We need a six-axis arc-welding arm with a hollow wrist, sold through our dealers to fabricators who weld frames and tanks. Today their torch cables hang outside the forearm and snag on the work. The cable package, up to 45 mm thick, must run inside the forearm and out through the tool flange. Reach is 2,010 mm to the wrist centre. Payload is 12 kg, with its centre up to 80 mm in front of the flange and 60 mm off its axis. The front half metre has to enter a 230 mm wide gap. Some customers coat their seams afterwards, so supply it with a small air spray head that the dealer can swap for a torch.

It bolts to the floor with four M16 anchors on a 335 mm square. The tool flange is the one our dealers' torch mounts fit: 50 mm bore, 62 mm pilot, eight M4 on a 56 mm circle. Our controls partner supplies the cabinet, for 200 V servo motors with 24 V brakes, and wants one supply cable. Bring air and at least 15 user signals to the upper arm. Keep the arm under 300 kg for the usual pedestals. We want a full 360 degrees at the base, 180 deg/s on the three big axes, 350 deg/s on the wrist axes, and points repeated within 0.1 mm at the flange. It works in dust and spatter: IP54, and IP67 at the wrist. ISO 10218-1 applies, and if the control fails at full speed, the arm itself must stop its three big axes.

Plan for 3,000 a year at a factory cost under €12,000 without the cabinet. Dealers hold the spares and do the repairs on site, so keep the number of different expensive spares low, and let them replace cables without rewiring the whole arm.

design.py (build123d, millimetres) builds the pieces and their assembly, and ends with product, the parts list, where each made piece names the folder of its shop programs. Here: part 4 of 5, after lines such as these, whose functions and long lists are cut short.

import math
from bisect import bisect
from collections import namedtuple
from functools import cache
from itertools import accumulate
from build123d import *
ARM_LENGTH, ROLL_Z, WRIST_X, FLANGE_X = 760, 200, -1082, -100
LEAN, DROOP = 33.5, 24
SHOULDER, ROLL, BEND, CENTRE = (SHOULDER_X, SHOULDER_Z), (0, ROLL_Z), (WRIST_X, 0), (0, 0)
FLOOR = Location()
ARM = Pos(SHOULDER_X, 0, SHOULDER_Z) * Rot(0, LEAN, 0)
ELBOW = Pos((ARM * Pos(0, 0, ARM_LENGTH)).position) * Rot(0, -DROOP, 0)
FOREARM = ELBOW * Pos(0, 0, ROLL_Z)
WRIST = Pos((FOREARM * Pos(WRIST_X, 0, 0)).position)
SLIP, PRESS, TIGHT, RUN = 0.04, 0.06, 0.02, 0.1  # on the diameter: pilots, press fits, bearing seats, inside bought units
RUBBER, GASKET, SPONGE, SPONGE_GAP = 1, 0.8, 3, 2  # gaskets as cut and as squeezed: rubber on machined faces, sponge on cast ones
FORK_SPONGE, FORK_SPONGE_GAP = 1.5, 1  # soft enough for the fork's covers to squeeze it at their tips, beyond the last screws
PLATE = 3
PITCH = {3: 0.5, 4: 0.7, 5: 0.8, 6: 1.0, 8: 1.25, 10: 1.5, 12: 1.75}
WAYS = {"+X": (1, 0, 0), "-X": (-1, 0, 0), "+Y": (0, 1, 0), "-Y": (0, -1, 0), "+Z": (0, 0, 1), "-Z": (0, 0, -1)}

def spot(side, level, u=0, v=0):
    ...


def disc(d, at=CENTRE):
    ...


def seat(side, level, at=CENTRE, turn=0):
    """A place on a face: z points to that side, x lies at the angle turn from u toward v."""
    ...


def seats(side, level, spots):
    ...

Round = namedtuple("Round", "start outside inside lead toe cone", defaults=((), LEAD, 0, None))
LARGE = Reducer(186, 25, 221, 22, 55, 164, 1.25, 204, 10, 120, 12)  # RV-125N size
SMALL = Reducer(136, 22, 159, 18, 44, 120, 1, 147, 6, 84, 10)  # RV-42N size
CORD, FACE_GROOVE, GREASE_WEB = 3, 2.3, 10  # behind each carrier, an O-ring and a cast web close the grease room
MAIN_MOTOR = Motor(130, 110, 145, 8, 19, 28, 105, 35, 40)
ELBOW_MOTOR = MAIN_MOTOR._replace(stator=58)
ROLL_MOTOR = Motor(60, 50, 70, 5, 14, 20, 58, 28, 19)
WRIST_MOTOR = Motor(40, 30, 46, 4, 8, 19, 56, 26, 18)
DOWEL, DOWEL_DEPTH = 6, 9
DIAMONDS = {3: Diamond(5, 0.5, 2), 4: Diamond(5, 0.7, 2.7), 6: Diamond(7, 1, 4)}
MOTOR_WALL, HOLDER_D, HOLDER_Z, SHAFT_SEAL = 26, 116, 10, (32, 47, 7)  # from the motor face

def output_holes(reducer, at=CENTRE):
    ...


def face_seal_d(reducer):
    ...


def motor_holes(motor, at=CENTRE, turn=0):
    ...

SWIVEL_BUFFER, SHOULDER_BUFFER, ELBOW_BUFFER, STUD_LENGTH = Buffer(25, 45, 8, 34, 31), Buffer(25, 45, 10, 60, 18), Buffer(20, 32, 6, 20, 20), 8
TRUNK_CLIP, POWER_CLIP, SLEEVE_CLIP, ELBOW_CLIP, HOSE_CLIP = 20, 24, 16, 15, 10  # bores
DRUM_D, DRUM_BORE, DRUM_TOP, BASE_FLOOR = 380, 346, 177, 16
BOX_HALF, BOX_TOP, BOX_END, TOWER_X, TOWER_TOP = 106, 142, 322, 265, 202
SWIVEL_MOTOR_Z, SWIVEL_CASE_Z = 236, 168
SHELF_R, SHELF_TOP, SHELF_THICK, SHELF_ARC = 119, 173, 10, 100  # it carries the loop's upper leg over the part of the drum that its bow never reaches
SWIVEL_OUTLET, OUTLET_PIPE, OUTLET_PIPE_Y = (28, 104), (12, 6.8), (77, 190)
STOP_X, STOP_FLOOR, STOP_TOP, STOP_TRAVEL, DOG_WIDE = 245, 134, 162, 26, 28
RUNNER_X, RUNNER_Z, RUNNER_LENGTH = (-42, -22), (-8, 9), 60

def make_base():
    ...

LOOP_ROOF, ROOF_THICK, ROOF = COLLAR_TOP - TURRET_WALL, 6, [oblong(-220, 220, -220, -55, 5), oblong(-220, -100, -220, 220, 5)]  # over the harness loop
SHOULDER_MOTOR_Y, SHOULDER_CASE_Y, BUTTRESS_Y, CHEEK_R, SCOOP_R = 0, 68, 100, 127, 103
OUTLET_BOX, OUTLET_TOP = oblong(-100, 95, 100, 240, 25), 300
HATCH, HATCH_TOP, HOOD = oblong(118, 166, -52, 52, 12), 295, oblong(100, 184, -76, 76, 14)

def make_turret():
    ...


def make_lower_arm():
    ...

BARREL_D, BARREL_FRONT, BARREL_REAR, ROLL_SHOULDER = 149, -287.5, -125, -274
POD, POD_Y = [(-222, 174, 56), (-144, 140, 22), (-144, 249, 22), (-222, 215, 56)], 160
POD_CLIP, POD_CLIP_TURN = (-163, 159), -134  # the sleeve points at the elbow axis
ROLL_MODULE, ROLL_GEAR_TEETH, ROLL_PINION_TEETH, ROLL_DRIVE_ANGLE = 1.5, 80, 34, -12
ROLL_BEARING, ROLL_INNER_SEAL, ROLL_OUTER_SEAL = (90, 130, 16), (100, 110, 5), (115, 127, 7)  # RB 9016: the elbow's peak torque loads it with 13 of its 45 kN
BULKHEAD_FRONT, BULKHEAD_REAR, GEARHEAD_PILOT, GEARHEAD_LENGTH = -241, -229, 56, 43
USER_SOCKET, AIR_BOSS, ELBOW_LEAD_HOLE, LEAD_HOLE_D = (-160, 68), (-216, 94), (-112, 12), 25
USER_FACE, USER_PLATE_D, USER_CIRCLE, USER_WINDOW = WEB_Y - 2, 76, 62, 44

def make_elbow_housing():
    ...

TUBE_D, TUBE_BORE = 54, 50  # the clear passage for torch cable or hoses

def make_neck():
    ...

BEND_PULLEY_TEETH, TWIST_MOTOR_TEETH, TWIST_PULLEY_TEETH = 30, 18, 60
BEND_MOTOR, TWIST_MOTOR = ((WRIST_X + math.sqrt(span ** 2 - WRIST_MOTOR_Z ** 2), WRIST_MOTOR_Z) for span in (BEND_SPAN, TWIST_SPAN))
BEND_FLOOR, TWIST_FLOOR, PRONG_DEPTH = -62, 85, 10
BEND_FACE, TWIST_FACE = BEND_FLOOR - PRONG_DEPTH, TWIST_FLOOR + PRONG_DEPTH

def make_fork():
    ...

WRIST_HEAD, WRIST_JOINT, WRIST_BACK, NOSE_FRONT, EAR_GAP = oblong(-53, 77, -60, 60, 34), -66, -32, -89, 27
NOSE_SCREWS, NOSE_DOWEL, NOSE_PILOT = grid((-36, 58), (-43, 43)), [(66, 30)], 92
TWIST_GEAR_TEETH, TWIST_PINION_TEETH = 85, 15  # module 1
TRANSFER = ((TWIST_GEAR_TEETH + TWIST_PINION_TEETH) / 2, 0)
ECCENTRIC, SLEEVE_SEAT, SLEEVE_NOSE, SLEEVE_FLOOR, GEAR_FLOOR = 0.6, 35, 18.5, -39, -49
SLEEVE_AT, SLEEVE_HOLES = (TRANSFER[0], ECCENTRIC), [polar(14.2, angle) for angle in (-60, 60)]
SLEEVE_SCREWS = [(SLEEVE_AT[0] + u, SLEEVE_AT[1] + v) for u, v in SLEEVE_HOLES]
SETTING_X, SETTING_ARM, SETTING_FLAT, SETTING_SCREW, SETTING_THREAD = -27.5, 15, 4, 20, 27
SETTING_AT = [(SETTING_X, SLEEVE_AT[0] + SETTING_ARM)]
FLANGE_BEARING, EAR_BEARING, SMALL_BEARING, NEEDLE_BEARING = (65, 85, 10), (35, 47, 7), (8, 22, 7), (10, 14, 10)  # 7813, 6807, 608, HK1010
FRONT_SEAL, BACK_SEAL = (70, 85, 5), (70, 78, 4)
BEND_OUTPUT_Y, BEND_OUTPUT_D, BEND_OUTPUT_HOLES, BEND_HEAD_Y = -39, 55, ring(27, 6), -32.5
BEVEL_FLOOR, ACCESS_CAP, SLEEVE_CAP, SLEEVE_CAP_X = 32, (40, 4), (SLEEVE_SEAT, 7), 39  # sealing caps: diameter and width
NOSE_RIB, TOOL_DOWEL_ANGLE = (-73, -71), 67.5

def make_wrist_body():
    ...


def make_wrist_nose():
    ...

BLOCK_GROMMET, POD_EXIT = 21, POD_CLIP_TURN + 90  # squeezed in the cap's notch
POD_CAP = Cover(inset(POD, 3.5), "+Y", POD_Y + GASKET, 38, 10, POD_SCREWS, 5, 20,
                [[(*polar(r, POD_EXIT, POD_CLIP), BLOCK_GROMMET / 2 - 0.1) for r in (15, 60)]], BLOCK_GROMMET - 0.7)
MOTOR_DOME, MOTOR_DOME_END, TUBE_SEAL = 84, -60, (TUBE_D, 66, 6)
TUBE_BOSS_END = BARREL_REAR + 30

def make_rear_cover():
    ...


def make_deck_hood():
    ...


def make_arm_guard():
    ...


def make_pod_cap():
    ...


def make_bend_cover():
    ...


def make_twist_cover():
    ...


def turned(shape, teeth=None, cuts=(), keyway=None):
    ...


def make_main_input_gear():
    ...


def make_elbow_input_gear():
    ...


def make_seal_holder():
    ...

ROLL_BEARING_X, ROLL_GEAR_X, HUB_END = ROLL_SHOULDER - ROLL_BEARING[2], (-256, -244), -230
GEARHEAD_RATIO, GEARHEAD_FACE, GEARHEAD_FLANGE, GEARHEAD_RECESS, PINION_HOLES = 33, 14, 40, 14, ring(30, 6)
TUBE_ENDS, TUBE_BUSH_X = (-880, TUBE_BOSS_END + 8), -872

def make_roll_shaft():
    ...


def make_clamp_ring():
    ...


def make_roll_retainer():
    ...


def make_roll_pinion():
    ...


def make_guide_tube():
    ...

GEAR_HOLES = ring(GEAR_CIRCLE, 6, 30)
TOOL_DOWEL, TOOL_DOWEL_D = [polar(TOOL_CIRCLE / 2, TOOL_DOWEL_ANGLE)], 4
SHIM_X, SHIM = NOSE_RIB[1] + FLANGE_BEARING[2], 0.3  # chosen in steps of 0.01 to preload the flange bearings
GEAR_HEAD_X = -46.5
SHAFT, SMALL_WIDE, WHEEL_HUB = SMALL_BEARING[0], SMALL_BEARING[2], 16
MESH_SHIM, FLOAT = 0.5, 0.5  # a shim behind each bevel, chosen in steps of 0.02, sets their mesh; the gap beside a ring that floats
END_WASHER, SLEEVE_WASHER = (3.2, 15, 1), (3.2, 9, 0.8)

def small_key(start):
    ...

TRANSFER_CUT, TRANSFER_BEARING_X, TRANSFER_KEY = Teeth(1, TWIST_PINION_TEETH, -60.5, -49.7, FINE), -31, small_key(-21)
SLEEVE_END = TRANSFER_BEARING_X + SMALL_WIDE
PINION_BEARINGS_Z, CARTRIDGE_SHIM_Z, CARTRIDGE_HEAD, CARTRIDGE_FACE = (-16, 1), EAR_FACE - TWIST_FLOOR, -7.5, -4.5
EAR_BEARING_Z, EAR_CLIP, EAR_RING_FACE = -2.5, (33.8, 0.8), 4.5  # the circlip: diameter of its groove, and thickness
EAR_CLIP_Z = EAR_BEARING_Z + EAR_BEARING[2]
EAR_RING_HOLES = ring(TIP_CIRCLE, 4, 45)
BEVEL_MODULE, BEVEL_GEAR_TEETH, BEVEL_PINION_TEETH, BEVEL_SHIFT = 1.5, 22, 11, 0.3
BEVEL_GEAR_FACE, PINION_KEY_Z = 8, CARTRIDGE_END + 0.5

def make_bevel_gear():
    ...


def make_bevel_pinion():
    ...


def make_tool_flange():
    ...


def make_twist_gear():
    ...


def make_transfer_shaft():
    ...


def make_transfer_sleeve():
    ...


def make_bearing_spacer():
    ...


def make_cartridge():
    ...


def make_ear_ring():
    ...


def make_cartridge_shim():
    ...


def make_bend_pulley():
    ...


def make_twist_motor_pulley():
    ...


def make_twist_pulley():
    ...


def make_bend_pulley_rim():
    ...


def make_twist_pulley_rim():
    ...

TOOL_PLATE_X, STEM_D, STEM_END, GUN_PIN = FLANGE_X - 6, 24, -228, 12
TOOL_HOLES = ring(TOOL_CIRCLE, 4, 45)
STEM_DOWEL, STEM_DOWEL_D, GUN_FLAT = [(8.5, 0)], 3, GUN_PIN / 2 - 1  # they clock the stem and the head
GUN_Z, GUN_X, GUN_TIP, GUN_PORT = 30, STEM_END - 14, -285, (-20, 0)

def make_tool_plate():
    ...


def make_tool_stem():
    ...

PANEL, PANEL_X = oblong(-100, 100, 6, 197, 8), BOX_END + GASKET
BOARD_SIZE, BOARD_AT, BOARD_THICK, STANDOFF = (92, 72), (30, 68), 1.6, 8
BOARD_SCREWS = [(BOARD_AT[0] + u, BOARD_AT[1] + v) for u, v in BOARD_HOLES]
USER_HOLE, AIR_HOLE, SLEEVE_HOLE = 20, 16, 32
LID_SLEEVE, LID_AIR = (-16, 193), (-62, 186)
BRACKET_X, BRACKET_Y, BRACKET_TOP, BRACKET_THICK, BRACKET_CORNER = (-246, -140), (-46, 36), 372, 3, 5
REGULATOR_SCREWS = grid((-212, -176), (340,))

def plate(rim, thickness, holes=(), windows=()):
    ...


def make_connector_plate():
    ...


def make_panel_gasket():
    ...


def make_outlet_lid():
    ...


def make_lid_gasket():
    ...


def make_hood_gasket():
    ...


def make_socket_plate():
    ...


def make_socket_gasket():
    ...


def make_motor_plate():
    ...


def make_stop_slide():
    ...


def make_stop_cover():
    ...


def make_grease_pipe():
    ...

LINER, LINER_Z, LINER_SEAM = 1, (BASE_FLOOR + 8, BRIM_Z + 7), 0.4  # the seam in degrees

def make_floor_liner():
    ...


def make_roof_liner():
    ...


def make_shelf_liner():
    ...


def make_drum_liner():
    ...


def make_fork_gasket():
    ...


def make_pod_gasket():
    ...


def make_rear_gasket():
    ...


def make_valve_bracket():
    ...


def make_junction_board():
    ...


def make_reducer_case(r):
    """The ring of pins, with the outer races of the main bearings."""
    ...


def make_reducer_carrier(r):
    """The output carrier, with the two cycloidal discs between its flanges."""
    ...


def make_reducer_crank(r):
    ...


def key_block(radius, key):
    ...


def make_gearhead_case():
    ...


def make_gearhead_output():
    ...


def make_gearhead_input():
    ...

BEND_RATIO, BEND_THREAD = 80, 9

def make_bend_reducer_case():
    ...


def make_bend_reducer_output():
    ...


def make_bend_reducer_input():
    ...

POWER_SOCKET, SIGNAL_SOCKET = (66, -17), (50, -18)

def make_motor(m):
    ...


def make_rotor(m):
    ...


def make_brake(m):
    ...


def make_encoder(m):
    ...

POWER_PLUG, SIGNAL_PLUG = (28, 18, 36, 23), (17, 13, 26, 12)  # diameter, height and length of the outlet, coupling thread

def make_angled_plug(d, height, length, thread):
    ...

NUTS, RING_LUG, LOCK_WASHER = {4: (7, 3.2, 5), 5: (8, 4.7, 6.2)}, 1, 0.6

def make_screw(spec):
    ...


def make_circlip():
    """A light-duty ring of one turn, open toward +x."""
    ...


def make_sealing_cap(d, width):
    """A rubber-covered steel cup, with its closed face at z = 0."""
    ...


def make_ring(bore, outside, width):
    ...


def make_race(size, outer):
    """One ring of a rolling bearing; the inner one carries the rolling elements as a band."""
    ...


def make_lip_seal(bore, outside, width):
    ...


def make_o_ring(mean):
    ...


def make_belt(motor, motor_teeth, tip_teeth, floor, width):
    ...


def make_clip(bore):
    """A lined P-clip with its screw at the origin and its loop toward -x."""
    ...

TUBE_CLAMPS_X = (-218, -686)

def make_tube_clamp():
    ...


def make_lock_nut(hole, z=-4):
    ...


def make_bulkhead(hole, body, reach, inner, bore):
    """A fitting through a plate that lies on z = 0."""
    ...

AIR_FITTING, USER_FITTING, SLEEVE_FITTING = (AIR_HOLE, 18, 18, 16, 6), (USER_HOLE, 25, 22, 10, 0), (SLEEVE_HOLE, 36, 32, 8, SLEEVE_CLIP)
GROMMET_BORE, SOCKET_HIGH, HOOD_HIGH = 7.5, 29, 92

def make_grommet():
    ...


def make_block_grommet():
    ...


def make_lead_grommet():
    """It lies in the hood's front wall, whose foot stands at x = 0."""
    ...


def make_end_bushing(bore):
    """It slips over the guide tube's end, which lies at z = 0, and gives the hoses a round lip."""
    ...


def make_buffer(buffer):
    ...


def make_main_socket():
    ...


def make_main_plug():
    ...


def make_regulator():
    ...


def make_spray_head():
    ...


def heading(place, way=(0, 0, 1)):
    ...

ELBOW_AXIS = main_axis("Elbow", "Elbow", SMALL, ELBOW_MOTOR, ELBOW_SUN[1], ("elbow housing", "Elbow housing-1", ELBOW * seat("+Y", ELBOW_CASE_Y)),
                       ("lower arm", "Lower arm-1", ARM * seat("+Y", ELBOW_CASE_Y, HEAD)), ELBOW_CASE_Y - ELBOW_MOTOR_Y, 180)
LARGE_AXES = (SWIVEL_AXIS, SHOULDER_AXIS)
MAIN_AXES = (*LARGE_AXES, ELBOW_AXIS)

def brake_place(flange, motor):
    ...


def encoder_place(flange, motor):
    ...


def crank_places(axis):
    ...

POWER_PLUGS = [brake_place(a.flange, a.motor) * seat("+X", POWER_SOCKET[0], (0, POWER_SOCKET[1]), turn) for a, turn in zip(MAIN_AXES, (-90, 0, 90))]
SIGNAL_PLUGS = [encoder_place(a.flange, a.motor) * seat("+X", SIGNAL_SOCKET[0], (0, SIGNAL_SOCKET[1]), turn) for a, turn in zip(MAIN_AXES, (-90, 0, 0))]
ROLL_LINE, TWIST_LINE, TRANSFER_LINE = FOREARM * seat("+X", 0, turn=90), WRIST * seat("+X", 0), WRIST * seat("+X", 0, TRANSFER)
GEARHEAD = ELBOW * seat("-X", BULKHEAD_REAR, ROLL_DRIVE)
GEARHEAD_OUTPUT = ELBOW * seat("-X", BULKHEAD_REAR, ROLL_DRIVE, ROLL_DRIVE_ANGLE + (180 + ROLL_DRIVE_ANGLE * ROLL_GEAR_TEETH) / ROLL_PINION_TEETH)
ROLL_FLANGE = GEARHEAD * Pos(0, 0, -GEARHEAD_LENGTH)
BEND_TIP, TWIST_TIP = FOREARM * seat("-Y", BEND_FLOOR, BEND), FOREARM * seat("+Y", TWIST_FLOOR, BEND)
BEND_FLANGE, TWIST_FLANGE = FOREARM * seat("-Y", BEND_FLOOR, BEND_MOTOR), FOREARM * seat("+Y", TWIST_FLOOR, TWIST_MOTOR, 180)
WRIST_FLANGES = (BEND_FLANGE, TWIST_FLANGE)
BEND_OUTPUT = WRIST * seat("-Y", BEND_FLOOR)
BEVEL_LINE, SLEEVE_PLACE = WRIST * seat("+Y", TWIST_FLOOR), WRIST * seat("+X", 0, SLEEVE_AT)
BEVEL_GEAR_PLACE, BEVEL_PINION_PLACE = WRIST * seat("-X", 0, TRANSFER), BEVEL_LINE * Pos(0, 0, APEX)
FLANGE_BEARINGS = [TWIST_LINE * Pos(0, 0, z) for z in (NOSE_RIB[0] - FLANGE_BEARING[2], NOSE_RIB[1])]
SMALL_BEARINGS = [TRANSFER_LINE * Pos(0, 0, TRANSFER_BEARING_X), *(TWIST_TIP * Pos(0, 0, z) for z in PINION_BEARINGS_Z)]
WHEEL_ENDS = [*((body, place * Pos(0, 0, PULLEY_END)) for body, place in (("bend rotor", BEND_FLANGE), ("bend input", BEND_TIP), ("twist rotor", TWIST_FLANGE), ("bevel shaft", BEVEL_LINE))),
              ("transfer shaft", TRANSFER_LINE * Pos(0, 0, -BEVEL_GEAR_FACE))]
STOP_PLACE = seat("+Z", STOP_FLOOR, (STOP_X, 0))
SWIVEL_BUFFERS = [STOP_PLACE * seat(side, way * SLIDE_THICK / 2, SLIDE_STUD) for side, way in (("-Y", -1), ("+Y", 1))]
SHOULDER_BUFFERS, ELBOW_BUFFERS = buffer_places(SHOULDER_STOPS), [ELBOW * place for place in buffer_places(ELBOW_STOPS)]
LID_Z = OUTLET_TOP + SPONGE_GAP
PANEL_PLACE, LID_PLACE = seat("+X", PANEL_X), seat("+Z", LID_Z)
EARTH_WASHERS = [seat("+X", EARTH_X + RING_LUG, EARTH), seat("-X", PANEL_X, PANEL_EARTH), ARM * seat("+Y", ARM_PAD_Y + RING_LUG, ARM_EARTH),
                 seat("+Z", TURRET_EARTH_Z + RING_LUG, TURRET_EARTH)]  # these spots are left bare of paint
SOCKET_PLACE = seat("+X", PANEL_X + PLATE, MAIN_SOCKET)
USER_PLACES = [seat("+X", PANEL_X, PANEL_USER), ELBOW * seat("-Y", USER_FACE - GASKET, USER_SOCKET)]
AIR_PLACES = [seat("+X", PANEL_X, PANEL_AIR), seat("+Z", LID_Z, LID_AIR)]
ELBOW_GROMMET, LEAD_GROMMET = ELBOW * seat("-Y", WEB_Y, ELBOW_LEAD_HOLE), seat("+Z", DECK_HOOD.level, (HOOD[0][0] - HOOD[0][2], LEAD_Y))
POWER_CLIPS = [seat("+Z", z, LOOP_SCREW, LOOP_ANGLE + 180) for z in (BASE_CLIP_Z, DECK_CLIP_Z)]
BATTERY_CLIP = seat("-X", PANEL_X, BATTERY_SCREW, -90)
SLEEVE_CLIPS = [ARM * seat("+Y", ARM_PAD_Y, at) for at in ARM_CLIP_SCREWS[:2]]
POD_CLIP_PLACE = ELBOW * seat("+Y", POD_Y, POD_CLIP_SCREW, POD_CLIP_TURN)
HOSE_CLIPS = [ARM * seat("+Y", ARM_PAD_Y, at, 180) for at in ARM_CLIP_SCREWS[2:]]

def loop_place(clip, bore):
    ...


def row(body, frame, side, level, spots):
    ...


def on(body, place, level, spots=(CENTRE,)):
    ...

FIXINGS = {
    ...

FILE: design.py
    "Ear ring screw": ("ISO4762 M3x10", on("forearm", TWIST_TIP, EAR_RING_FACE, EAR_RING_HOLES)),
    "Sleeve screw": ("ISO4762 M3x16", row("wrist", WRIST, "-X", GEAR_FLOOR - SLEEVE_WASHER[2], SLEEVE_SCREWS)),
    "Setting screw": (f"ISO4026 M4x{SETTING_SCREW}", [s for side, way in (("+Z", 1), ("-Z", -1)) for s in row("wrist", WRIST, side, ECCENTRIC + way * (SETTING_FLAT + SETTING_SCREW), SETTING_AT)]),
    "Nose plug": ("ISO4026 M6x6", row("wrist", WRIST, "-X", NOSE_FRONT + 0.5, SLEEVE_SCREWS)),
    "Nose screw": ("ISO4762 M5x30", row("wrist", WRIST, "-X", NOSE_FRONT + 5.5, NOSE_SCREWS)),
    "Nose dowel": ("ISO2338 6x16", row("wrist", WRIST, "-X", WRIST_JOINT + DOWEL_DEPTH, NOSE_DOWEL)),
    "Twist gear screw": ("ISO4762 M3x25", on("flange", TWIST_LINE, GEAR_HEAD_X, GEAR_HOLES)),
    "Tool screw": ("ISO4762 M4x12", row("flange", TWIST_LINE, "-Z", TOOL_PLATE_X, TOOL_HOLES)),
    "Stem screw": ("ISO4762 M8x25", on("flange", TWIST_LINE, FLANGE_X + 3)),
    "Tool dowel": ("ground diamond dowel pin 4x10", [("flange", TWIST_LINE * seat("-Z", FLANGE_X + DIAMONDS[TOOL_DOWEL_D].head, *TOOL_DOWEL, TOOL_DOWEL_ANGLE))]),
    "Stem dowel": ("ground diamond dowel pin 3x10", row("flange", TWIST_LINE, "-Z", TOOL_PLATE_X + 2 + DIAMONDS[STEM_DOWEL_D].head, STEM_DOWEL)),
    "Spray head set screw": ("ISO4026 M5x6", row("flange", WRIST, "-Z", -GUN_FLAT - 6, [(GUN_X, 0)])),
    "End screw": ("ISO7380 M3x8", [s for body, place in WHEEL_ENDS for s in on(body, place, END_WASHER[2])]),
}


def several(part, places):
    return [place * part for place in places]


def fixed(name):
    spec, places = FIXINGS[name]
    return several(make_screw(spec), [place for _, place in places])


if __name__ == "__main__":
    assembly = Compound(children=[
        FLOOR * make_base(),  # Base-1
        FLOOR * make_turret(),  # Turret-1
        ARM * make_lower_arm(),  # Lower arm-1
        ELBOW * make_elbow_housing(),  # Elbow housing-1
        FOREARM * make_neck(),  # Neck-1
        FOREARM * make_fork(),  # Fork-1
        WRIST * make_wrist_body(),  # Wrist body-1
        WRIST * make_wrist_nose(),  # Wrist nose-1
        FLOOR * make_deck_hood(),  # Deck hood-1
        ARM * make_arm_guard(),  # Arm guard-1
        ELBOW * make_pod_cap(),  # Pod cap-1
        ELBOW * make_rear_cover(),  # Rear cover-1
        FOREARM * make_bend_cover(),  # Bend cover-1
        FOREARM * make_twist_cover(),  # Twist cover-1
        *several(make_fork_gasket(), [FOREARM * seat("-Y", y) for y in (BEND_FACE, TWIST_FACE + FORK_SPONGE)]),  # Fork gasket
        ELBOW * seat("-Y", POD_Y + RUBBER) * make_pod_gasket(),  # Pod gasket-1
        ELBOW * seat("+X", BARREL_REAR) * make_rear_gasket(),  # Rear gasket-1
        ELBOW * seat("-Y", USER_FACE, USER_SOCKET) * make_socket_gasket(),  # Socket gasket-1
        seat("+Z", OUTLET_TOP) * make_lid_gasket(),  # Lid gasket-1
        PANEL_PLACE * make_connector_plate(),  # Connector plate-1
        seat("+X", BOX_END) * make_panel_gasket(),  # Panel gasket-1
        seat("-X", PANEL_X + PLATE - STANDOFF, BOARD_AT, 180) * make_junction_board(),  # Junction board-1
        LID_PLACE * make_outlet_lid(),  # Outlet lid-1
        seat("+Z", HATCH_TOP) * make_hood_gasket(),  # Hood gasket-1
        USER_PLACES[1] * make_socket_plate(),  # Socket plate-1
        ELBOW * make_valve_bracket(),  # Valve bracket-1
        STOP_PLACE * make_stop_slide(),  # Stop slide-1
        seat("+Z", STOP_TOP) * make_stop_cover(),  # Stop cover-1
        seat("+Y", OUTLET_PIPE_Y[0], SWIVEL_OUTLET) * make_grease_pipe(),  # Grease pipe-1
        seat("+Z", SHELF_TOP) * make_shelf_liner(),  # Shelf liner-1
        seat("+Z", BASE_FLOOR) * make_floor_liner(),  # Floor liner-1
        FLOOR * make_drum_liner(),  # Drum liner-1
        seat("+Z", LOOP_ROOF - LINER) * make_roof_liner(),  # Roof liner-1
        *several(make_seal_holder(), [a.flange for a in MAIN_AXES]),  # Seal holder
        *several(make_main_input_gear(), [a.shaft for a in LARGE_AXES]),  # Main input gear
        ELBOW_AXIS.shaft * make_elbow_input_gear(),  # Elbow input gear-1
        ROLL_LINE * make_roll_shaft(),  # Roll shaft-1
        ROLL_LINE * make_clamp_ring(),  # Clamp ring-1
        ROLL_LINE * make_roll_retainer(),  # Roll retainer-1
        ROLL_LINE * make_guide_tube(),  # Guide tube-1
        GEARHEAD_OUTPUT * make_roll_pinion(),  # Roll pinion-1
        *several(make_motor_plate(), WRIST_FLANGES),  # Motor plate
        *several(make_bend_pulley(), [BEND_FLANGE, BEND_TIP]),  # Bend pulley
        *several(make_bend_pulley_rim(), [BEND_FLANGE, BEND_TIP]),  # Bend pulley rim
        TWIST_FLANGE * make_twist_motor_pulley(),  # Twist motor pulley-1
        TWIST_FLANGE * make_twist_pulley_rim(),  # Twist pulley rim-1
        BEVEL_LINE * make_twist_pulley(),  # Twist pulley-1
        BEVEL_LINE * make_cartridge(),  # Cartridge-1
        BEVEL_LINE * Pos(0, 0, CARTRIDGE_SHIM_Z) * make_cartridge_shim(),  # Cartridge shim-1
        TWIST_TIP * make_ear_ring(),  # Ear ring-1
        BEVEL_PINION_PLACE * make_bevel_pinion(),  # Bevel pinion-1
        BEVEL_GEAR_PLACE * make_bevel_gear(),  # Bevel gear-1
        TRANSFER_LINE * make_transfer_shaft(),  # Transfer shaft-1
        SLEEVE_PLACE * make_transfer_sleeve(),  # Transfer sleeve-1
        BEVEL_LINE * make_bearing_spacer(),  # Bearing spacer-1
        TWIST_LINE * make_twist_gear(),  # Twist gear-1
        TWIST_LINE * make_tool_flange(),  # Tool flange-1
        TWIST_LINE * make_tool_plate(),  # Tool plate-1
        TWIST_LINE * make_tool_stem(),  # Tool stem-1
        *several(make_reducer_case(LARGE), [a.case for a in LARGE_AXES]),  # Main reducer case
        *several(make_reducer_carrier(LARGE), [a.carrier for a in LARGE_AXES]),  # Main reducer carrier
        *several(make_reducer_crank(LARGE), [place for a in LARGE_AXES for place in crank_places(a)]),  # Main reducer crank
        *several(make_o_ring(LARGE.spigot - 1.8), [a.case * Pos(0, 0, -6) for a in LARGE_AXES]),  # Main O-ring
        ELBOW_AXIS.case * make_reducer_case(SMALL),  # Elbow reducer case-1
        ELBOW_AXIS.carrier * make_reducer_carrier(SMALL),  # Elbow reducer carrier-1
        *several(make_reducer_crank(SMALL), crank_places(ELBOW_AXIS)),  # Elbow reducer crank
        ELBOW_AXIS.case * Pos(0, 0, -6) * make_o_ring(SMALL.spigot - 1.8),  # Elbow O-ring-1
        *several(make_o_ring(face_seal_d(LARGE)), [a.carrier * Pos(0, 0, LARGE.face + FACE_GROOVE / 2) for a in LARGE_AXES]),  # Main face O-ring
        ELBOW_AXIS.carrier * Pos(0, 0, SMALL.face + FACE_GROOVE / 2) * make_o_ring(face_seal_d(SMALL)),  # Elbow face O-ring-1
        *several(make_lip_seal(*SHAFT_SEAL), [a.flange * Pos(0, 0, HOLDER_Z + 4) for a in MAIN_AXES]),  # Shaft seal
        *several(make_motor(MAIN_MOTOR), [a.flange for a in LARGE_AXES]),  # Main motor
        *several(make_rotor(MAIN_MOTOR), [a.shaft for a in LARGE_AXES]),  # Main rotor
        *several(make_brake(MAIN_MOTOR), [brake_place(a.flange, a.motor) for a in LARGE_AXES]),  # Main brake
        *several(make_encoder(MAIN_MOTOR), [encoder_place(a.flange, a.motor) for a in LARGE_AXES]),  # Main encoder
        ELBOW_AXIS.flange * make_motor(ELBOW_MOTOR),  # Elbow motor-1
        ELBOW_AXIS.shaft * make_rotor(ELBOW_MOTOR),  # Elbow rotor-1
        brake_place(ELBOW_AXIS.flange, ELBOW_MOTOR) * make_brake(ELBOW_MOTOR),  # Elbow brake-1
        encoder_place(ELBOW_AXIS.flange, ELBOW_MOTOR) * make_encoder(ELBOW_MOTOR),  # Elbow encoder-1
        *several(make_angled_plug(*POWER_PLUG), POWER_PLUGS),  # Power plug
        *several(make_angled_plug(*SIGNAL_PLUG), SIGNAL_PLUGS),  # Encoder plug
        GEARHEAD * make_gearhead_case(),  # Roll reducer case-1
        GEARHEAD_OUTPUT * make_gearhead_output(),  # Roll reducer output-1
        GEARHEAD * make_gearhead_input(),  # Roll reducer input-1
        ROLL_FLANGE * make_motor(ROLL_MOTOR),  # Roll motor-1
        ROLL_FLANGE * make_rotor(ROLL_MOTOR),  # Roll rotor-1
        brake_place(ROLL_FLANGE, ROLL_MOTOR) * make_brake(ROLL_MOTOR),  # Roll brake-1
        encoder_place(ROLL_FLANGE, ROLL_MOTOR) * make_encoder(ROLL_MOTOR),  # Roll encoder-1
        *several(make_motor(WRIST_MOTOR), WRIST_FLANGES),  # Wrist motor
        *several(make_rotor(WRIST_MOTOR), WRIST_FLANGES),  # Wrist rotor
        *several(make_brake(WRIST_MOTOR), [brake_place(place, WRIST_MOTOR) for place in WRIST_FLANGES]),  # Wrist brake
        *several(make_encoder(WRIST_MOTOR), [encoder_place(place, WRIST_MOTOR) for place in WRIST_FLANGES]),  # Wrist encoder
        BEND_TIP * make_bend_reducer_case(),  # Bend reducer case-1
        BEND_OUTPUT * make_bend_reducer_output(),  # Bend reducer output-1
        BEND_TIP * make_bend_reducer_input(),  # Bend wave generator-1
        FOREARM * make_belt(BEND_MOTOR, BEND_PULLEY_TEETH, BEND_PULLEY_TEETH, BEND_FLOOR, 6),  # Bend belt-1
        FOREARM * make_belt(TWIST_MOTOR, TWIST_MOTOR_TEETH, TWIST_PULLEY_TEETH, TWIST_FLOOR, 8),  # Twist belt-1
        ROLL_LINE * Pos(0, 0, ROLL_BEARING_X) * make_race(ROLL_BEARING, True),  # Roll bearing outer-1
        ROLL_LINE * Pos(0, 0, ROLL_BEARING_X) * make_race(ROLL_BEARING, False),  # Roll bearing inner-1
        TWIST_TIP * Pos(0, 0, EAR_BEARING_Z) * make_race(EAR_BEARING, True),  # Ear bearing outer-1
        BEVEL_LINE * Pos(0, 0, EAR_BEARING_Z) * make_race(EAR_BEARING, False),  # Ear bearing inner-1
        BEVEL_LINE * Pos(0, 0, EAR_CLIP_Z) * make_circlip(),  # Ear circlip-1
        *several(make_race(FLANGE_BEARING, True), FLANGE_BEARINGS),  # Flange bearing outer
        *several(make_race(FLANGE_BEARING, False), FLANGE_BEARINGS),  # Flange bearing inner
        *several(make_race(SMALL_BEARING, True), SMALL_BEARINGS),  # Small bearing outer
        *several(make_race(SMALL_BEARING, False), SMALL_BEARINGS),  # Small bearing inner
        TRANSFER_LINE * Pos(0, 0, GEAR_FLOOR) * make_ring(NEEDLE_BEARING[0] + 0.03, *NEEDLE_BEARING[1:]),  # Needle bearing-1
        TRANSFER_LINE * Pos(0, 0, SLEEVE_END) * plate(disc(14), MESH_SHIM, [(SHAFT + RUN, [CENTRE])]),  # Bevel shim-1
        *several(key_block(SHAFT / 2, small_key(0)), [TRANSFER_LINE * Pos(0, 0, TRANSFER_KEY[1]), BEVEL_LINE * Pos(0, 0, PINION_KEY_Z)]),  # Key
        *several(make_ring(*END_WASHER), [place for _, place in WHEEL_ENDS]),  # End washer
        *several(make_ring(*SLEEVE_WASHER), [WRIST * place for place in seats("-X", GEAR_FLOOR, SLEEVE_SCREWS)]),  # Sleeve washer
        WRIST * seat("+Y", BEVEL_FLOOR) * make_sealing_cap(*ACCESS_CAP),  # Access cap-1
        WRIST * seat("+X", SLEEVE_CAP_X, SLEEVE_AT) * make_sealing_cap(*SLEEVE_CAP),  # Sleeve cap-1
        ROLL_LINE * Pos(0, 0, ROLL_BEARING_X - 10) * make_lip_seal(*ROLL_OUTER_SEAL),  # Roll outer seal-1
        FOREARM * seat("-X", BULKHEAD_FRONT + ROLL_INNER_SEAL[2]) * make_lip_seal(*ROLL_INNER_SEAL),  # Roll inner seal-1
        FOREARM * seat("-X", TUBE_BOSS_END) * make_lip_seal(*TUBE_SEAL),  # Tube seal-1
        WRIST * seat("+X", NOSE_FRONT) * make_lip_seal(*FRONT_SEAL),  # Flange seal-1
        WRIST * seat("-X", GEAR_FLOOR + BACK_SEAL[2]) * make_lip_seal(*BACK_SEAL),  # Gear seal-1
        ROLL_LINE * Pos(0, 0, TUBE_BUSH_X) * make_ring(TUBE_D - 1.1, TUBE_D + 6.1, 14),  # Tube bush-1
        *several(make_buffer(SWIVEL_BUFFER), SWIVEL_BUFFERS),  # Swivel buffer
        *several(make_buffer(SHOULDER_BUFFER), SHOULDER_BUFFERS),  # Buffer
        *several(make_buffer(ELBOW_BUFFER), ELBOW_BUFFERS),  # Elbow buffer
        BATTERY_CLIP * make_clip(TRUNK_CLIP),  # Trunk clip-1
        *several(make_clip(POWER_CLIP), POWER_CLIPS),  # Power clip
        *several(make_clip(SLEEVE_CLIP), SLEEVE_CLIPS),  # Sleeve clip
        POD_CLIP_PLACE * make_clip(ELBOW_CLIP),  # Pod clip-1
        *several(make_clip(HOSE_CLIP), HOSE_CLIPS),  # Hose clip
        *several(make_tube_clamp(), [ROLL_LINE * Pos(0, 0, x) for x in TUBE_CLAMPS_X]),  # Tube clamp
        ELBOW_GROMMET * make_grommet(),  # Grommet-1
        LEAD_GROMMET * make_lead_grommet(),  # Lead grommet-1
        ELBOW * seat("+Y", POD_CAP.level, POD_CLIP, POD_EXIT) * make_block_grommet(),  # Pod grommet-1
        FOREARM * seat("+X", TUBE_ENDS[1]) * make_end_bushing(TUBE_BORE),  # End bushing-1
        FOREARM * seat("-X", TUBE_ENDS[0]) * make_end_bushing(HOSE_CLIP - 0.4),  # Hose cap-1
        *several(make_bulkhead(*AIR_FITTING), AIR_PLACES),  # Air union
        *several(make_bulkhead(*USER_FITTING), USER_PLACES),  # User socket
        seat("+Z", LID_Z, LID_SLEEVE) * make_bulkhead(*SLEEVE_FITTING),  # Conduit gland-1
        *several(make_lock_nut(AIR_HOLE), AIR_PLACES),  # Air union nut
        *several(make_lock_nut(USER_HOLE), USER_PLACES),  # User socket nut
        seat("+Z", LID_Z, LID_SLEEVE) * make_lock_nut(SLEEVE_HOLE),  # Conduit gland nut-1
        TWIST_LINE * Pos(0, 0, SHIM_X) * plate(disc(70), SHIM, [(FLANGE_BEARING[0] + RUN, [CENTRE])]),  # Preload shim-1
        SOCKET_PLACE * make_main_socket(),  # Main socket-1
        SOCKET_PLACE * Pos(0, 0, SOCKET_HIGH) * make_main_plug(),  # Main plug-1
        *several(make_ring(3, 4.2, STANDOFF), seats("-X", PANEL_X + PLATE, BOARD_SCREWS)),  # Standoff
        loop_place(BATTERY_CLIP, TRUNK_CLIP) * turned(Round(-26, [(TRUNK_CLIP, 26)])),  # Battery-1
        ELBOW * make_regulator(),  # Regulator-1
        WRIST * make_spray_head(),  # Spray head-1
        *fixed("Swivel case screw"),  # Swivel case screw
        *fixed("Shoulder case screw"),  # Shoulder case screw
        *fixed("Elbow case screw"),  # Elbow case screw
        *fixed("Swivel motor screw"),  # Swivel motor screw
        *fixed("Shoulder motor screw"),  # Shoulder motor screw
        *fixed("Elbow motor screw"),  # Elbow motor screw
        *fixed("Swivel gear screw"),  # Swivel gear screw
        *fixed("Shoulder gear screw"),  # Shoulder gear screw
        *fixed("Elbow gear screw"),  # Elbow gear screw
        *fixed("Swivel dowel"),  # Swivel dowel
        *fixed("Shoulder dowel"),  # Shoulder dowel
        *fixed("Elbow dowel"),  # Elbow dowel
        *fixed("Swivel output screw"),  # Swivel output screw
        *fixed("Shoulder output screw"),  # Shoulder output screw
        *fixed("Elbow output screw"),  # Elbow output screw
        *fixed("Swivel grease plug"),  # Swivel grease plug
        *fixed("Swivel outlet plug"),  # Swivel outlet plug
        *fixed("Arm outlet plug"),  # Arm outlet plug
        *fixed("Bevel grease plug"),  # Bevel grease plug
        *fixed("Bevel vent plug"),  # Bevel vent plug
        *fixed("Jack screw"),  # Jack screw
        *fixed("Shoulder grease plug"),  # Shoulder grease plug
        *fixed("Elbow grease plug"),  # Elbow grease plug
        *fixed("Roll grease plug"),  # Roll grease plug
        *fixed("Wrist grease plug"),  # Wrist grease plug
        *fixed("Roll vent plug"),  # Roll vent plug
        *fixed("Wrist vent plug"),  # Wrist vent plug
        *fixed("Panel screw"),  # Panel screw
        *fixed("Socket screw"),  # Socket screw
        *fixed("Board screw"),  # Board screw
        *fixed("Earth screw"),  # Earth screw
        *fixed("Battery screw"),  # Battery screw
        *several(plate(disc(10), LOCK_WASHER, [(5.3, [CENTRE])]), EARTH_WASHERS),  # Earth lock washer
        *fixed("Plate earth screw"),  # Plate earth screw
        *fixed("Earth stud nut"),  # Earth stud nut
        *fixed("Earth nut"),  # Earth nut
        *fixed("Socket nut"),  # Socket nut
        *fixed("Battery nut"),  # Battery nut
        *fixed("Base clip screw"),  # Base clip screw
        *fixed("Arm earth screw"),  # Arm earth screw
        *fixed("Deck clip screw"),  # Deck clip screw
        *fixed("Arm clip screw"),  # Arm clip screw
        *fixed("Pod clip screw"),  # Pod clip screw
        *fixed("Lid screw"),  # Lid screw
        *fixed("Hood screw"),  # Hood screw
        *fixed("Guard screw"),  # Guard screw
        *fixed("Pod screw"),  # Pod screw
        *fixed("Rear cover screw"),  # Rear cover screw
        *fixed("Bend cover screw"),  # Bend cover screw
        *fixed("Twist cover screw"),  # Twist cover screw
        *fixed("Socket plate screw"),  # Socket plate screw
        *fixed("Bracket screw"),  # Bracket screw
        *fixed("Regulator screw"),  # Regulator screw
        *fixed("Retainer screw"),  # Retainer screw
        *fixed("Roll motor screw"),  # Roll motor screw
        *fixed("Pinion screw"),  # Pinion screw
        *fixed("Hub screw"),  # Hub screw
        *fixed("Hub dowel"),  # Hub dowel
        *fixed("Fork screw"),  # Fork screw
        *fixed("Fork dowel"),  # Fork dowel
        *fixed("Fork diamond pin"),  # Fork diamond pin
        *fixed("Bend motor screw"),  # Bend motor screw
        *fixed("Twist motor screw"),  # Twist motor screw
        *fixed("Bend plate screw"),  # Bend plate screw
        *fixed("Twist plate screw"),  # Twist plate screw
        *fixed("Bend case screw"),  # Bend case screw
        *fixed("Bend output screw"),  # Bend output screw
        *fixed("Cartridge screw"),  # Cartridge screw
        *fixed("Sleeve screw"),  # Sleeve screw
        *fixed("Setting screw"),  # Setting screw
        *fixed("Nose plug"),  # Nose plug
        *fixed("Ear ring screw"),  # Ear ring screw
        *fixed("Stop cover screw"),  # Stop cover screw
        *fixed("Turret earth screw"),  # Turret earth screw
        *fixed("Nose screw"),  # Nose screw
        *fixed("Nose dowel"),  # Nose dowel
        *fixed("Twist gear screw"),  # Twist gear screw
        *fixed("Tool screw"),  # Tool screw
        *fixed("Stem screw"),  # Stem screw
        *fixed("Spray head set screw"),  # Spray head set screw
        *fixed("Tool dowel"),  # Tool dowel
        *fixed("Stem dowel"),  # Stem dowel
        *fixed("End screw"),  # End screw
    ])

    # ------------------------------------------------------------ pieces
    BLUE, BLACK = "#0c449c paint", "#1c1d20 paint"
    CAST, BAR, GEAR_STEEL = "aluminium A356", "aluminium 6061-T6", "alloy steel 42CrMo4"

    def made(material, finish, *names):
        return {name: {"folder": name.lower().replace(" ", "_"), "material": material, "finish": finish} for name in names}

    def bought(what, finish, grams, **more):
        """grams: the mass of each piece of the unit."""
        return {name: {"bought": what, "finish": finish, "grams": mass, **more} for name, mass in grams.items()}

    def servo(size, what, *grams):
        return bought(f"AC servo motor 200 V {what}, with 24 V brake and absolute encoder", BLACK, dict(zip(motor_parts(size), grams)))

    def motor_parts(size):
        return [f"{size} {part}" for part in ("motor", "rotor", "brake", "encoder")]

    def lip_seal(name, size, grams):
        return bought("rotary shaft seal {}x{}x{} NBR".format(*size), "black rubber", {name: grams}, material="rubber NBR")

    def threads(d, side, level, spots, depth, male=False):
        return [{"male": male, "d": d, "pitch": PITCH.get(d, 1), "from": spot(side, level, *at), "to": spot(side, level - sum(WAYS[side]) * depth, *at)} for at in spots]

    def crash_buffer(name, buffer, grams):
        return bought("one-shot crash buffer {}x{} with M{} stud, steel crush tube, {} kN over {} mm".format(*buffer), BLACK, {name: grams},
                      threads=threads(buffer.stud, "+Z", 0, [CENTRE], STUD_LENGTH, True))

    def fitting(name, what, finish, grams, sizes):
        thread = {"d": sizes[0], "pitch": 1.5, "from": (0, 0, 0)}
        return {**bought(what, finish, {name: grams}, threads=[{**thread, "male": True, "from": (0, 0, PLATE), "to": (0, 0, -sizes[3])}]),
                **bought(f"lock nut M{sizes[0]}x1.5", "nickel", {f"{name} nut": 8}, threads=[{**thread, "male": False, "to": (0, 0, -4)}])}

    pieces = {
        **made("cast iron", BLUE, "Base"),
        **made("ductile iron", BLUE, "Turret", "Lower arm"),
        **made(CAST, BLUE, "Elbow housing", "Neck", "Fork", "Wrist body", "Wrist nose"),
        **made("aluminium A380", BLUE, "Deck hood", "Arm guard", "Pod cap", "Rear cover", "Bend cover", "Twist cover"),
        **made("steel DC01", BLUE, "Connector plate", "Outlet lid", "Socket plate", "Stop cover"),
        **made("mild steel S235", "zinc steel", "Grease pipe"),
        **made("steel DC01", "zinc steel", "Motor plate", "Valve bracket"),
        **made("rubber NBR", "black rubber", "Panel gasket", "Pod gasket", "Rear gasket", "Socket gasket"),
        **made("foam", "black rubber", "Fork gasket", "Hood gasket", "Lid gasket"),  # closed-cell NBR sponge
        **made("FR4", "green", "Junction board"),
        **made("PET", "white plastic", "Floor liner", "Drum liner", "Roof liner", "Shelf liner"),
        **made("stainless steel 304", "steel", "Cartridge shim"),
        **made(GEAR_STEEL, "steel", "Main input gear", "Elbow input gear", "Roll shaft", "Roll pinion", "Twist gear"),
        **made("case-hardening steel 16MnCr5", "steel", "Transfer shaft", "Bevel gear", "Bevel pinion"),
        **made("steel C45", "blackened steel", "Clamp ring", "Cartridge", "Transfer sleeve", "Bearing spacer", "Ear ring"),
        **made(GEAR_STEEL, "blackened steel", "Stop slide"),
        **made("steel C45", "zinc steel", "Tool flange"),
        **made("steel C45", BLUE, "Roll retainer"),
        **made(BAR, "aluminium", "Seal holder", "Guide tube", "Tool plate", "Tool stem",
               "Bend pulley", "Bend pulley rim", "Twist motor pulley", "Twist pulley rim", "Twist pulley"),
        **bought("two-stage cycloidal reducer, RV-125N size, 1225 N m, with main bearings", "steel", {"Main reducer case": 4400, "Main reducer carrier": 8300, "Main reducer crank": 400}),
        **bought("two-stage cycloidal reducer, RV-42N size, 412 N m, with main bearings", "steel", {"Elbow reducer case": 2000, "Elbow reducer carrier": 3640, "Elbow reducer crank": 220}),
        **bought("precision planetary reducer, frame 60, flange output, 33:1, 1 arcmin, 20 N m mean, 30 N m peak, 56 N m in an emergency stop", "steel",
                 {"Roll reducer case": 400, "Roll reducer output": 240, "Roll reducer input": 80}),
        **bought("strain wave reducer, high-torque unit size 17, 80:1, 29 N m, 56 N m peak, with crossed roller bearing", "steel", {"Bend reducer case": 170, "Bend reducer output": 290, "Bend wave generator": 80}),
        **servo("Main", "2 kW 12 N m 4500 rpm, flange 130", 5700, 2000, 1600, 400),
        **servo("Elbow", "850 W 5.4 N m 4500 rpm, flange 130", 3200, 1000, 1600, 400),
        **servo("Roll", "200 W 0.64 N m 6000 rpm, flange 60", 600, 250, 400, 60),
        **servo("Wrist", "150 W 0.48 N m 6000 rpm, flange 40", 330, 120, 180, 30),
        **bought("crossed roller bearing RB 9016, 90x130x16, C 31.4 kN, C0 45.3 kN", "steel", {"Roll bearing outer": 400, "Roll bearing inner": 350}),
        **bought("sealed ball bearing 6807, 35x47x7", "steel", {"Ear bearing outer": 15, "Ear bearing inner": 14}),
        **bought("angular contact ball bearing 7813, 65x85x10", "steel", {"Flange bearing outer": 65, "Flange bearing inner": 60}),
        **bought("sealed ball bearing 608, 8x22x7", "steel", {"Small bearing outer": 7, "Small bearing inner": 5}),
        **bought("drawn cup needle bearing HK1010, 10x14x10", "steel", {"Needle bearing": 4}),
        **bought("parallel key DIN 6885 A 3x3x10", "steel", {"Key": 0.7}),
        **bought("sealing cap 40x4 NBR", "black rubber", {"Access cap": 8}, material="rubber NBR"),
        **bought("sealing cap 35x7 NBR", "black rubber", {"Sleeve cap": 8}, material="rubber NBR"),
        **bought("light-duty spiral circlip 35x0.8", "blackened steel", {"Ear circlip": 1.6}, flexible=True),
        **lip_seal("Shaft seal", SHAFT_SEAL, 12), **lip_seal("Roll outer seal", ROLL_OUTER_SEAL, 25), **lip_seal("Roll inner seal", ROLL_INNER_SEAL, 15),
        **lip_seal("Tube seal", TUBE_SEAL, 10), **lip_seal("Flange seal", FRONT_SEAL, 14), **lip_seal("Gear seal", BACK_SEAL, 7),
        **bought("ORING 181.2x3", "black rubber", {"Main O-ring": 5}, material="rubber NBR"),
        **bought("ORING 131.2x3", "black rubber", {"Elbow O-ring": 4}, material="rubber NBR"),
        **bought("ORING 145x3", "black rubber", {"Main face O-ring": 4}, material="rubber NBR"),
        **bought("ORING 101x3", "black rubber", {"Elbow face O-ring": 3}, material="rubber NBR"),
        **bought("toothed belt HTD 603-3M-6", "black rubber", {"Bend belt": 9}, material="rubber CR"),
        **bought("toothed belt HTD 753-3M-8", "black rubber", {"Twist belt": 15}, material="rubber CR"),
        **bought("rubber sealing bush 53x60x14", "black rubber", {"Tube bush": 9}, material="rubber NBR"),
        **bought("split rubber grommet 25 for 7.5 mm cable", "black rubber", {"Grommet": 8}, material="rubber CR"),
        **bought("split rubber block grommet 32x16 for 10.5 and 7.5 mm cable", "black rubber", {"Lead grommet": 5}, material="rubber CR"),
        **bought("split rubber block grommet 21x21 for 15 mm cable", "black rubber", {"Pod grommet": 4}, material="rubber CR"),
        **bought("push-on rubber end bushing 54", "black rubber", {"End bushing": 8}, material="rubber CR"),
        **bought("push-on rubber end cap 54 with hose entry 10", "black rubber", {"Hose cap": 14}, material="rubber CR"),
        **crash_buffer("Swivel buffer", SWIVEL_BUFFER, 65), **crash_buffer("Buffer", SHOULDER_BUFFER, 90), **crash_buffer("Elbow buffer", ELBOW_BUFFER, 25),
        **bought("hinged pipe clip 54 with snap-open cable eye 9", "black plastic", {"Tube clamp": 6}),
        **bought("lined P-clip 20", "zinc steel", {"Trunk clip": 12}),
        **bought("lined P-clip 24", "zinc steel", {"Power clip": 14}),
        **bought("lined P-clip 16", "zinc steel", {"Sleeve clip": 10}),
        **bought("lined P-clip 15", "zinc steel", {"Pod clip": 9}),
        **bought("lined P-clip 10", "zinc steel", {"Hose clip": 7}),
        **fitting("Air union", "push-in bulkhead union, 10 mm to 8 mm hose", "nickel", 40, AIR_FITTING),
        **fitting("User socket", "circular panel socket M23, 19 pins, with cap", "black plastic", 55, USER_FITTING),
        **fitting("Conduit gland", "cable gland M32, for 15 to 21 mm", "black plastic", 40, SLEEVE_FITTING),
        **bought("precision shim ring 65x70x0.3", "steel", {"Preload shim": 1}),
        **bought("precision shim ring 8x14x0.5", "steel", {"Bevel shim": 0.4}),
        **bought("wide washer 3.2x15x1", "zinc steel", {"End washer": 1.3}),
        **bought("wide washer 3.2x9x0.8", "zinc steel", {"Sleeve washer": 0.4}),
        **bought("serrated lock washer 5.3x10x0.6", "zinc steel", {"Earth lock washer": 0.3}),
        **bought("heavy-duty modular connector 16B, bulkhead housing with levers", "light grey paint", {"Main socket": 320}),
        **bought("heavy-duty modular connector 16B, hood with gland", "light grey paint", {"Main plug": 420}),
        **bought("angled motor plug M23, 6 pins (5+PE), 630 V 28 A", "black plastic", {"Power plug": 70}),
        **bought("angled encoder plug M12, 8 pins", "black plastic", {"Encoder plug": 20}),
        **bought("lithium primary back-up pack 3.6 V with lead", "white plastic", {"Battery": 35}),
        **bought("air pressure regulator 1/4 with push-in fittings", "aluminium", {"Regulator": 350}, threads=threads(5, "-Y", BRACKET_Y[0] + BRACKET_THICK, REGULATOR_SCREWS, 11)),
        **bought("air spray head, rod mount 12", "#14305e paint", {"Spray head": 320}, threads=threads(5, "-Z", -12, [(GUN_X, 0)], 6)),
        "Standoff": {"bought": f"STANDOFF M3x{STANDOFF}"},
        **{name: {"bought": spec} for name, (spec, _) in FIXINGS.items()},
    }
    for size, r in (("Main", LARGE), ("Elbow", SMALL)):
        pieces[f"{size} reducer carrier"]["threads"] = threads(r.output_screw, "+Z", r.face, output_holes(r), 2 * r.output_screw + 2)
        pieces[f"{size} rotor"]["threads"] = threads(6, "+Z", MAIN_MOTOR.reach, [CENTRE], 17)
        for part, plug, d, (x, z) in (("brake", "Power plug", 23, POWER_SOCKET), ("encoder", "Encoder plug", 12, SIGNAL_SOCKET)):
            pieces[f"{size} {part}"]["threads"] = threads(d, "+X", x + 6, [(0, z)], 6, True)
            pieces[plug]["threads"] = threads(d, "-Z", 0, [CENTRE], 7)
    for name, grams in {"Swivel dowel": 3, "Shoulder dowel": 3, "Elbow dowel": 3, "Fork diamond pin": 3, "Tool dowel": 0.8, "Stem dowel": 0.4}.items():
        pieces[name].update(finish="steel", grams=grams)
    pieces["Floor liner"]["flexible"] = True  # it is slit, and bowed to pass the shelf
    pieces["Roll reducer output"]["threads"] = threads(4, "+Z", GEARHEAD_FACE, PINION_HOLES, 8)
    pieces["Wrist motor"]["threads"] = threads(4, "+Z", 0, motor_holes(WRIST_MOTOR), 7)
    pieces["Wrist rotor"]["threads"] = pieces["Bend wave generator"]["threads"] = threads(3, "+Z", WRIST_MOTOR.reach, [CENTRE], 8)
    pieces["Bend reducer output"]["threads"] = threads(5, "-Z", BEND_FLOOR - BEND_OUTPUT_Y, BEND_OUTPUT_HOLES, BEND_THREAD)

    # ------------------------------------------------------------ bodies, joins, joints and couples
    def copies(text):
        """'Base, Buffer-1-2' gives Base-1, Buffer-1 and Buffer-2."""
        out = []
        for item in text.split(", "):
            name = item.rstrip("-0123456789")
            numbers = item[len(name):].split("-")[1:] or range(1, len(FIXINGS[name][1]) + 1 if name in FIXINGS else 2)
            out += [item] if item.startswith("@") else [f"{name}-{n}" for n in numbers]
        return out

    bodies = {body: copies(text) for body, text in {
        "base": "Base, Floor liner, Drum liner, Shelf liner, Grease pipe, Stop cover, Connector plate, Panel gasket, Junction board, Standoff-1-2-3-4, Battery, Trunk clip, Power clip, "
                "Main socket, Main plug, User socket, Air union",
        "stop slide": "Stop slide, Swivel buffer-1-2",
        "turret": "Turret, Roof liner, Deck hood, Hood gasket, Outlet lid, Lid gasket, Conduit gland, Conduit gland nut, Air union-2, Air union nut-2, Lead grommet, Power clip-2, Buffer-1-2, "
                  "Earth lock washer-4",
        "lower arm": "Lower arm, Arm guard, Sleeve clip-1-2, Hose clip-1-2, Earth lock washer-3",
        "elbow housing": "Elbow housing, Pod cap, Pod gasket, Pod grommet, Rear cover, Rear gasket, Socket plate, Socket gasket, "
                         "User socket-2, User socket nut-2, Grommet, Valve bracket, Regulator, Pod clip, Elbow buffer-1-2, Roll retainer, "
                         "Roll bearing outer, Roll outer seal, Roll inner seal, Tube seal, Roll reducer case, Roll motor, Roll brake, Roll encoder",
        "forearm": "Neck, Fork, Roll shaft, Clamp ring, Roll bearing inner, Guide tube, End bushing, Hose cap, Tube bush, Tube clamp-1-2, "
                   "Bend cover, Twist cover, Fork gasket-1-2, Motor plate-1-2, Wrist motor-1-2, "
                   "Wrist brake-1-2, Wrist encoder-1-2, Bend reducer case, Bend belt, Twist belt, Ear ring, Ear bearing outer",
        "wrist": "Wrist body, Wrist nose, Bend reducer output, Cartridge, Cartridge shim, Ear bearing inner, Ear circlip, Flange bearing outer-1-2, Flange seal, Gear seal, "
                 "Transfer sleeve, Sleeve washer-1-2, Needle bearing, Small bearing outer-1-2-3, Access cap, Sleeve cap",
        "flange": "Tool flange, Twist gear, Preload shim, Flange bearing inner-1-2, Tool plate, Tool stem, Spray head",
        "roll pinion": "Roll pinion, Roll reducer output",
        "roll rotor": "Roll rotor, Roll reducer input",
        "bend input": "Bend wave generator, Bend pulley-2, Bend pulley rim-2, End washer-2",
        "bend rotor": "Wrist rotor, Bend pulley, Bend pulley rim, End washer",
        "transfer shaft": "Transfer shaft, Bevel gear, Key, Bevel shim, Small bearing inner, End washer-5",
        "bevel shaft": "Bevel pinion, Twist pulley, Key-2, Bearing spacer, Small bearing inner-2-3, End washer-4",
        "twist rotor": "Wrist rotor-2, Twist motor pulley, Twist pulley rim, End washer-3",
    }.items()}

    def join(how, *pairs):
        return [[a, b, how] for first, others in pairs for a in copies(first) for b in copies(others)]

    # Screws of the drives and set screws have thread locker; plugs, and screws that enter a grease room, have sealant on thread and head: not listed
    # The roll retainer, the roll reducer, the cartridge, the ear ring and the joints of neck, fork and nose are closed with liquid sealant: not listed
    joins = [
        *join("press", ("Elbow housing", "Roll inner seal, Grommet"), ("Roll retainer", "Roll outer seal"), ("Rear cover", "Tube seal"),
              ("Roll shaft", "Roll bearing inner, Hub dowel"), ("Neck", "Fork dowel, Fork diamond pin"), ("Fork", "Tube bush"), ("Guide tube", "End bushing, Hose cap, Tube bush"),
              ("Base", "Swivel dowel"), ("Lower arm", "Shoulder dowel, Elbow dowel"),
              ("Connector plate", "Standoff-1-2-3-4"), ("Tool plate", "Tool dowel"), ("Tool stem", "Stem dowel"),
              ("Wrist body", "Gear seal, Nose dowel, Access cap, Sleeve cap"), ("Wrist nose", "Flange seal, Flange bearing outer-1-2"), ("Tool flange", "Flange bearing inner-1-2"),
              ("Transfer sleeve", "Needle bearing"), ("Transfer shaft", "Small bearing inner"), ("Bevel pinion", "Small bearing inner-2-3"),
              ("Bend pulley", "Bend pulley rim"), ("Bend pulley-2", "Bend pulley rim-2"), ("Twist motor pulley", "Twist pulley rim")),
        *join("glue", ("Transfer sleeve", "Small bearing outer"), ("Cartridge", "Small bearing outer-2"),
              ("Ear ring", "Ear bearing outer"), ("Base", "Grease pipe")),  # retaining compound
        *join("glue", ("Base", "Floor liner, Drum liner, Shelf liner"), ("Turret", "Roof liner")),  # adhesive backing
        *join("clamp", ("Trunk clip", "Battery"), ("Tube clamp-1-2", "Guide tube")),
        *join("snap", ("Main socket", "Main plug")),  # two levers are thrown over the hood's pins
    ]

    def hinge(name, on_body, moves, place, limits=None):
        return {"name": name, "type": "hinge", "on": on_body, "moves": moves, "at": place.position, "axis": heading(place), **({"range": limits} if limits else {})}

    joints = [
        hinge("swivel", "base", "turret", seat("+Z", SWIVEL_CASE_Z), [-180, 180]),
        hinge("shoulder", "turret", "lower arm", ARM * seat("-Y", SHOULDER_CASE_Y), [-105 + LEAN, 155 + LEAN]),
        hinge("elbow", "lower arm", "elbow housing", ELBOW_AXIS.case, [-86 + LEAN + DROOP, 160 + LEAN + DROOP]),
        hinge("roll", "elbow housing", "forearm", FOREARM * seat("-X", ROLL_SHOULDER), [-150, 150]),
        hinge("bend", "forearm", "wrist", WRIST * seat("+Y", 0), [-135 - DROOP, 90 - DROOP]),
        hinge("twist", "wrist", "flange", WRIST * seat("-X", NOSE_RIB[0]), [-210, 210]),
        {**hinge("stop slide", "base", "stop slide", STOP_PLACE * seat("+Y", 0, (sum(RUNNER_X) / 2, 0)), [-STOP_TRAVEL, STOP_TRAVEL]), "type": "slide"},
        hinge("roll pinion", "elbow housing", "roll pinion", GEARHEAD),
        hinge("roll rotor", "elbow housing", "roll rotor", ROLL_FLANGE),
        hinge("bend input", "forearm", "bend input", BEND_TIP),
        hinge("bend rotor", "forearm", "bend rotor", BEND_FLANGE),
        hinge("transfer shaft", "wrist", "transfer shaft", WRIST * seat("-X", GEAR_FLOOR, TRANSFER)),
        hinge("bevel shaft", "wrist", "bevel shaft", TWIST_TIP),
        hinge("twist rotor", "forearm", "twist rotor", TWIST_FLANGE),
    ]

    def couple(follows, drive, between, **more):
        return {"follows": follows, "drive": drive, "between": copies(between), **more}

    couples = [
        couple("roll pinion", "roll", "Roll pinion, Roll shaft", ratio=-ROLL_GEAR_TEETH / ROLL_PINION_TEETH),
        couple("roll rotor", "roll pinion", "Roll reducer input, Roll reducer output", ratio=GEARHEAD_RATIO, unit=True),
        couple("bend input", "bend", "Bend wave generator, Bend reducer output", ratio=BEND_RATIO, unit=True),
        couple("bend rotor", "bend input", "Bend pulley-1-2", belt="Bend belt-1"),
        couple("transfer shaft", "twist", "Transfer shaft, Twist gear", ratio=-TWIST_GEAR_TEETH / TWIST_PINION_TEETH),
        couple("bevel shaft", "transfer shaft", "Bevel pinion, Bevel gear", ratio=-BEVEL_GEAR_TEETH / BEVEL_PINION_TEETH),
        couple("twist rotor", "bevel shaft", "Twist motor pulley, Twist pulley", belt="Twist belt-1"),
    ]

    def put(text, place=None, side="+Z", travel=60):
        """A step of the order: the copies come from that side of the place."""
        return {"put": copies(text), **({"from": heading(place, WAYS[side]), "travel": travel} if place else {})}

    def led(text, *moves):
        return {"put": copies(text), "path": list(moves)}

    def drive_in(*names):
        steps = []
        for name in names:
            piece, _, n = copies(name)[0].rpartition("-")
            spec, places = FIXINGS[piece]
            steps.append(put(name, places[int(n) - 1][1], travel=int(spec.split("x")[1]) + 15))
        return steps

    def group(name, *steps):
        return {"group": name, "steps": list(steps)}

    def unit(size, n=1):
        return ", ".join(f"{part}-{n}" for part in motor_parts(size))

    reducer_steps, motor_groups = {}, {}
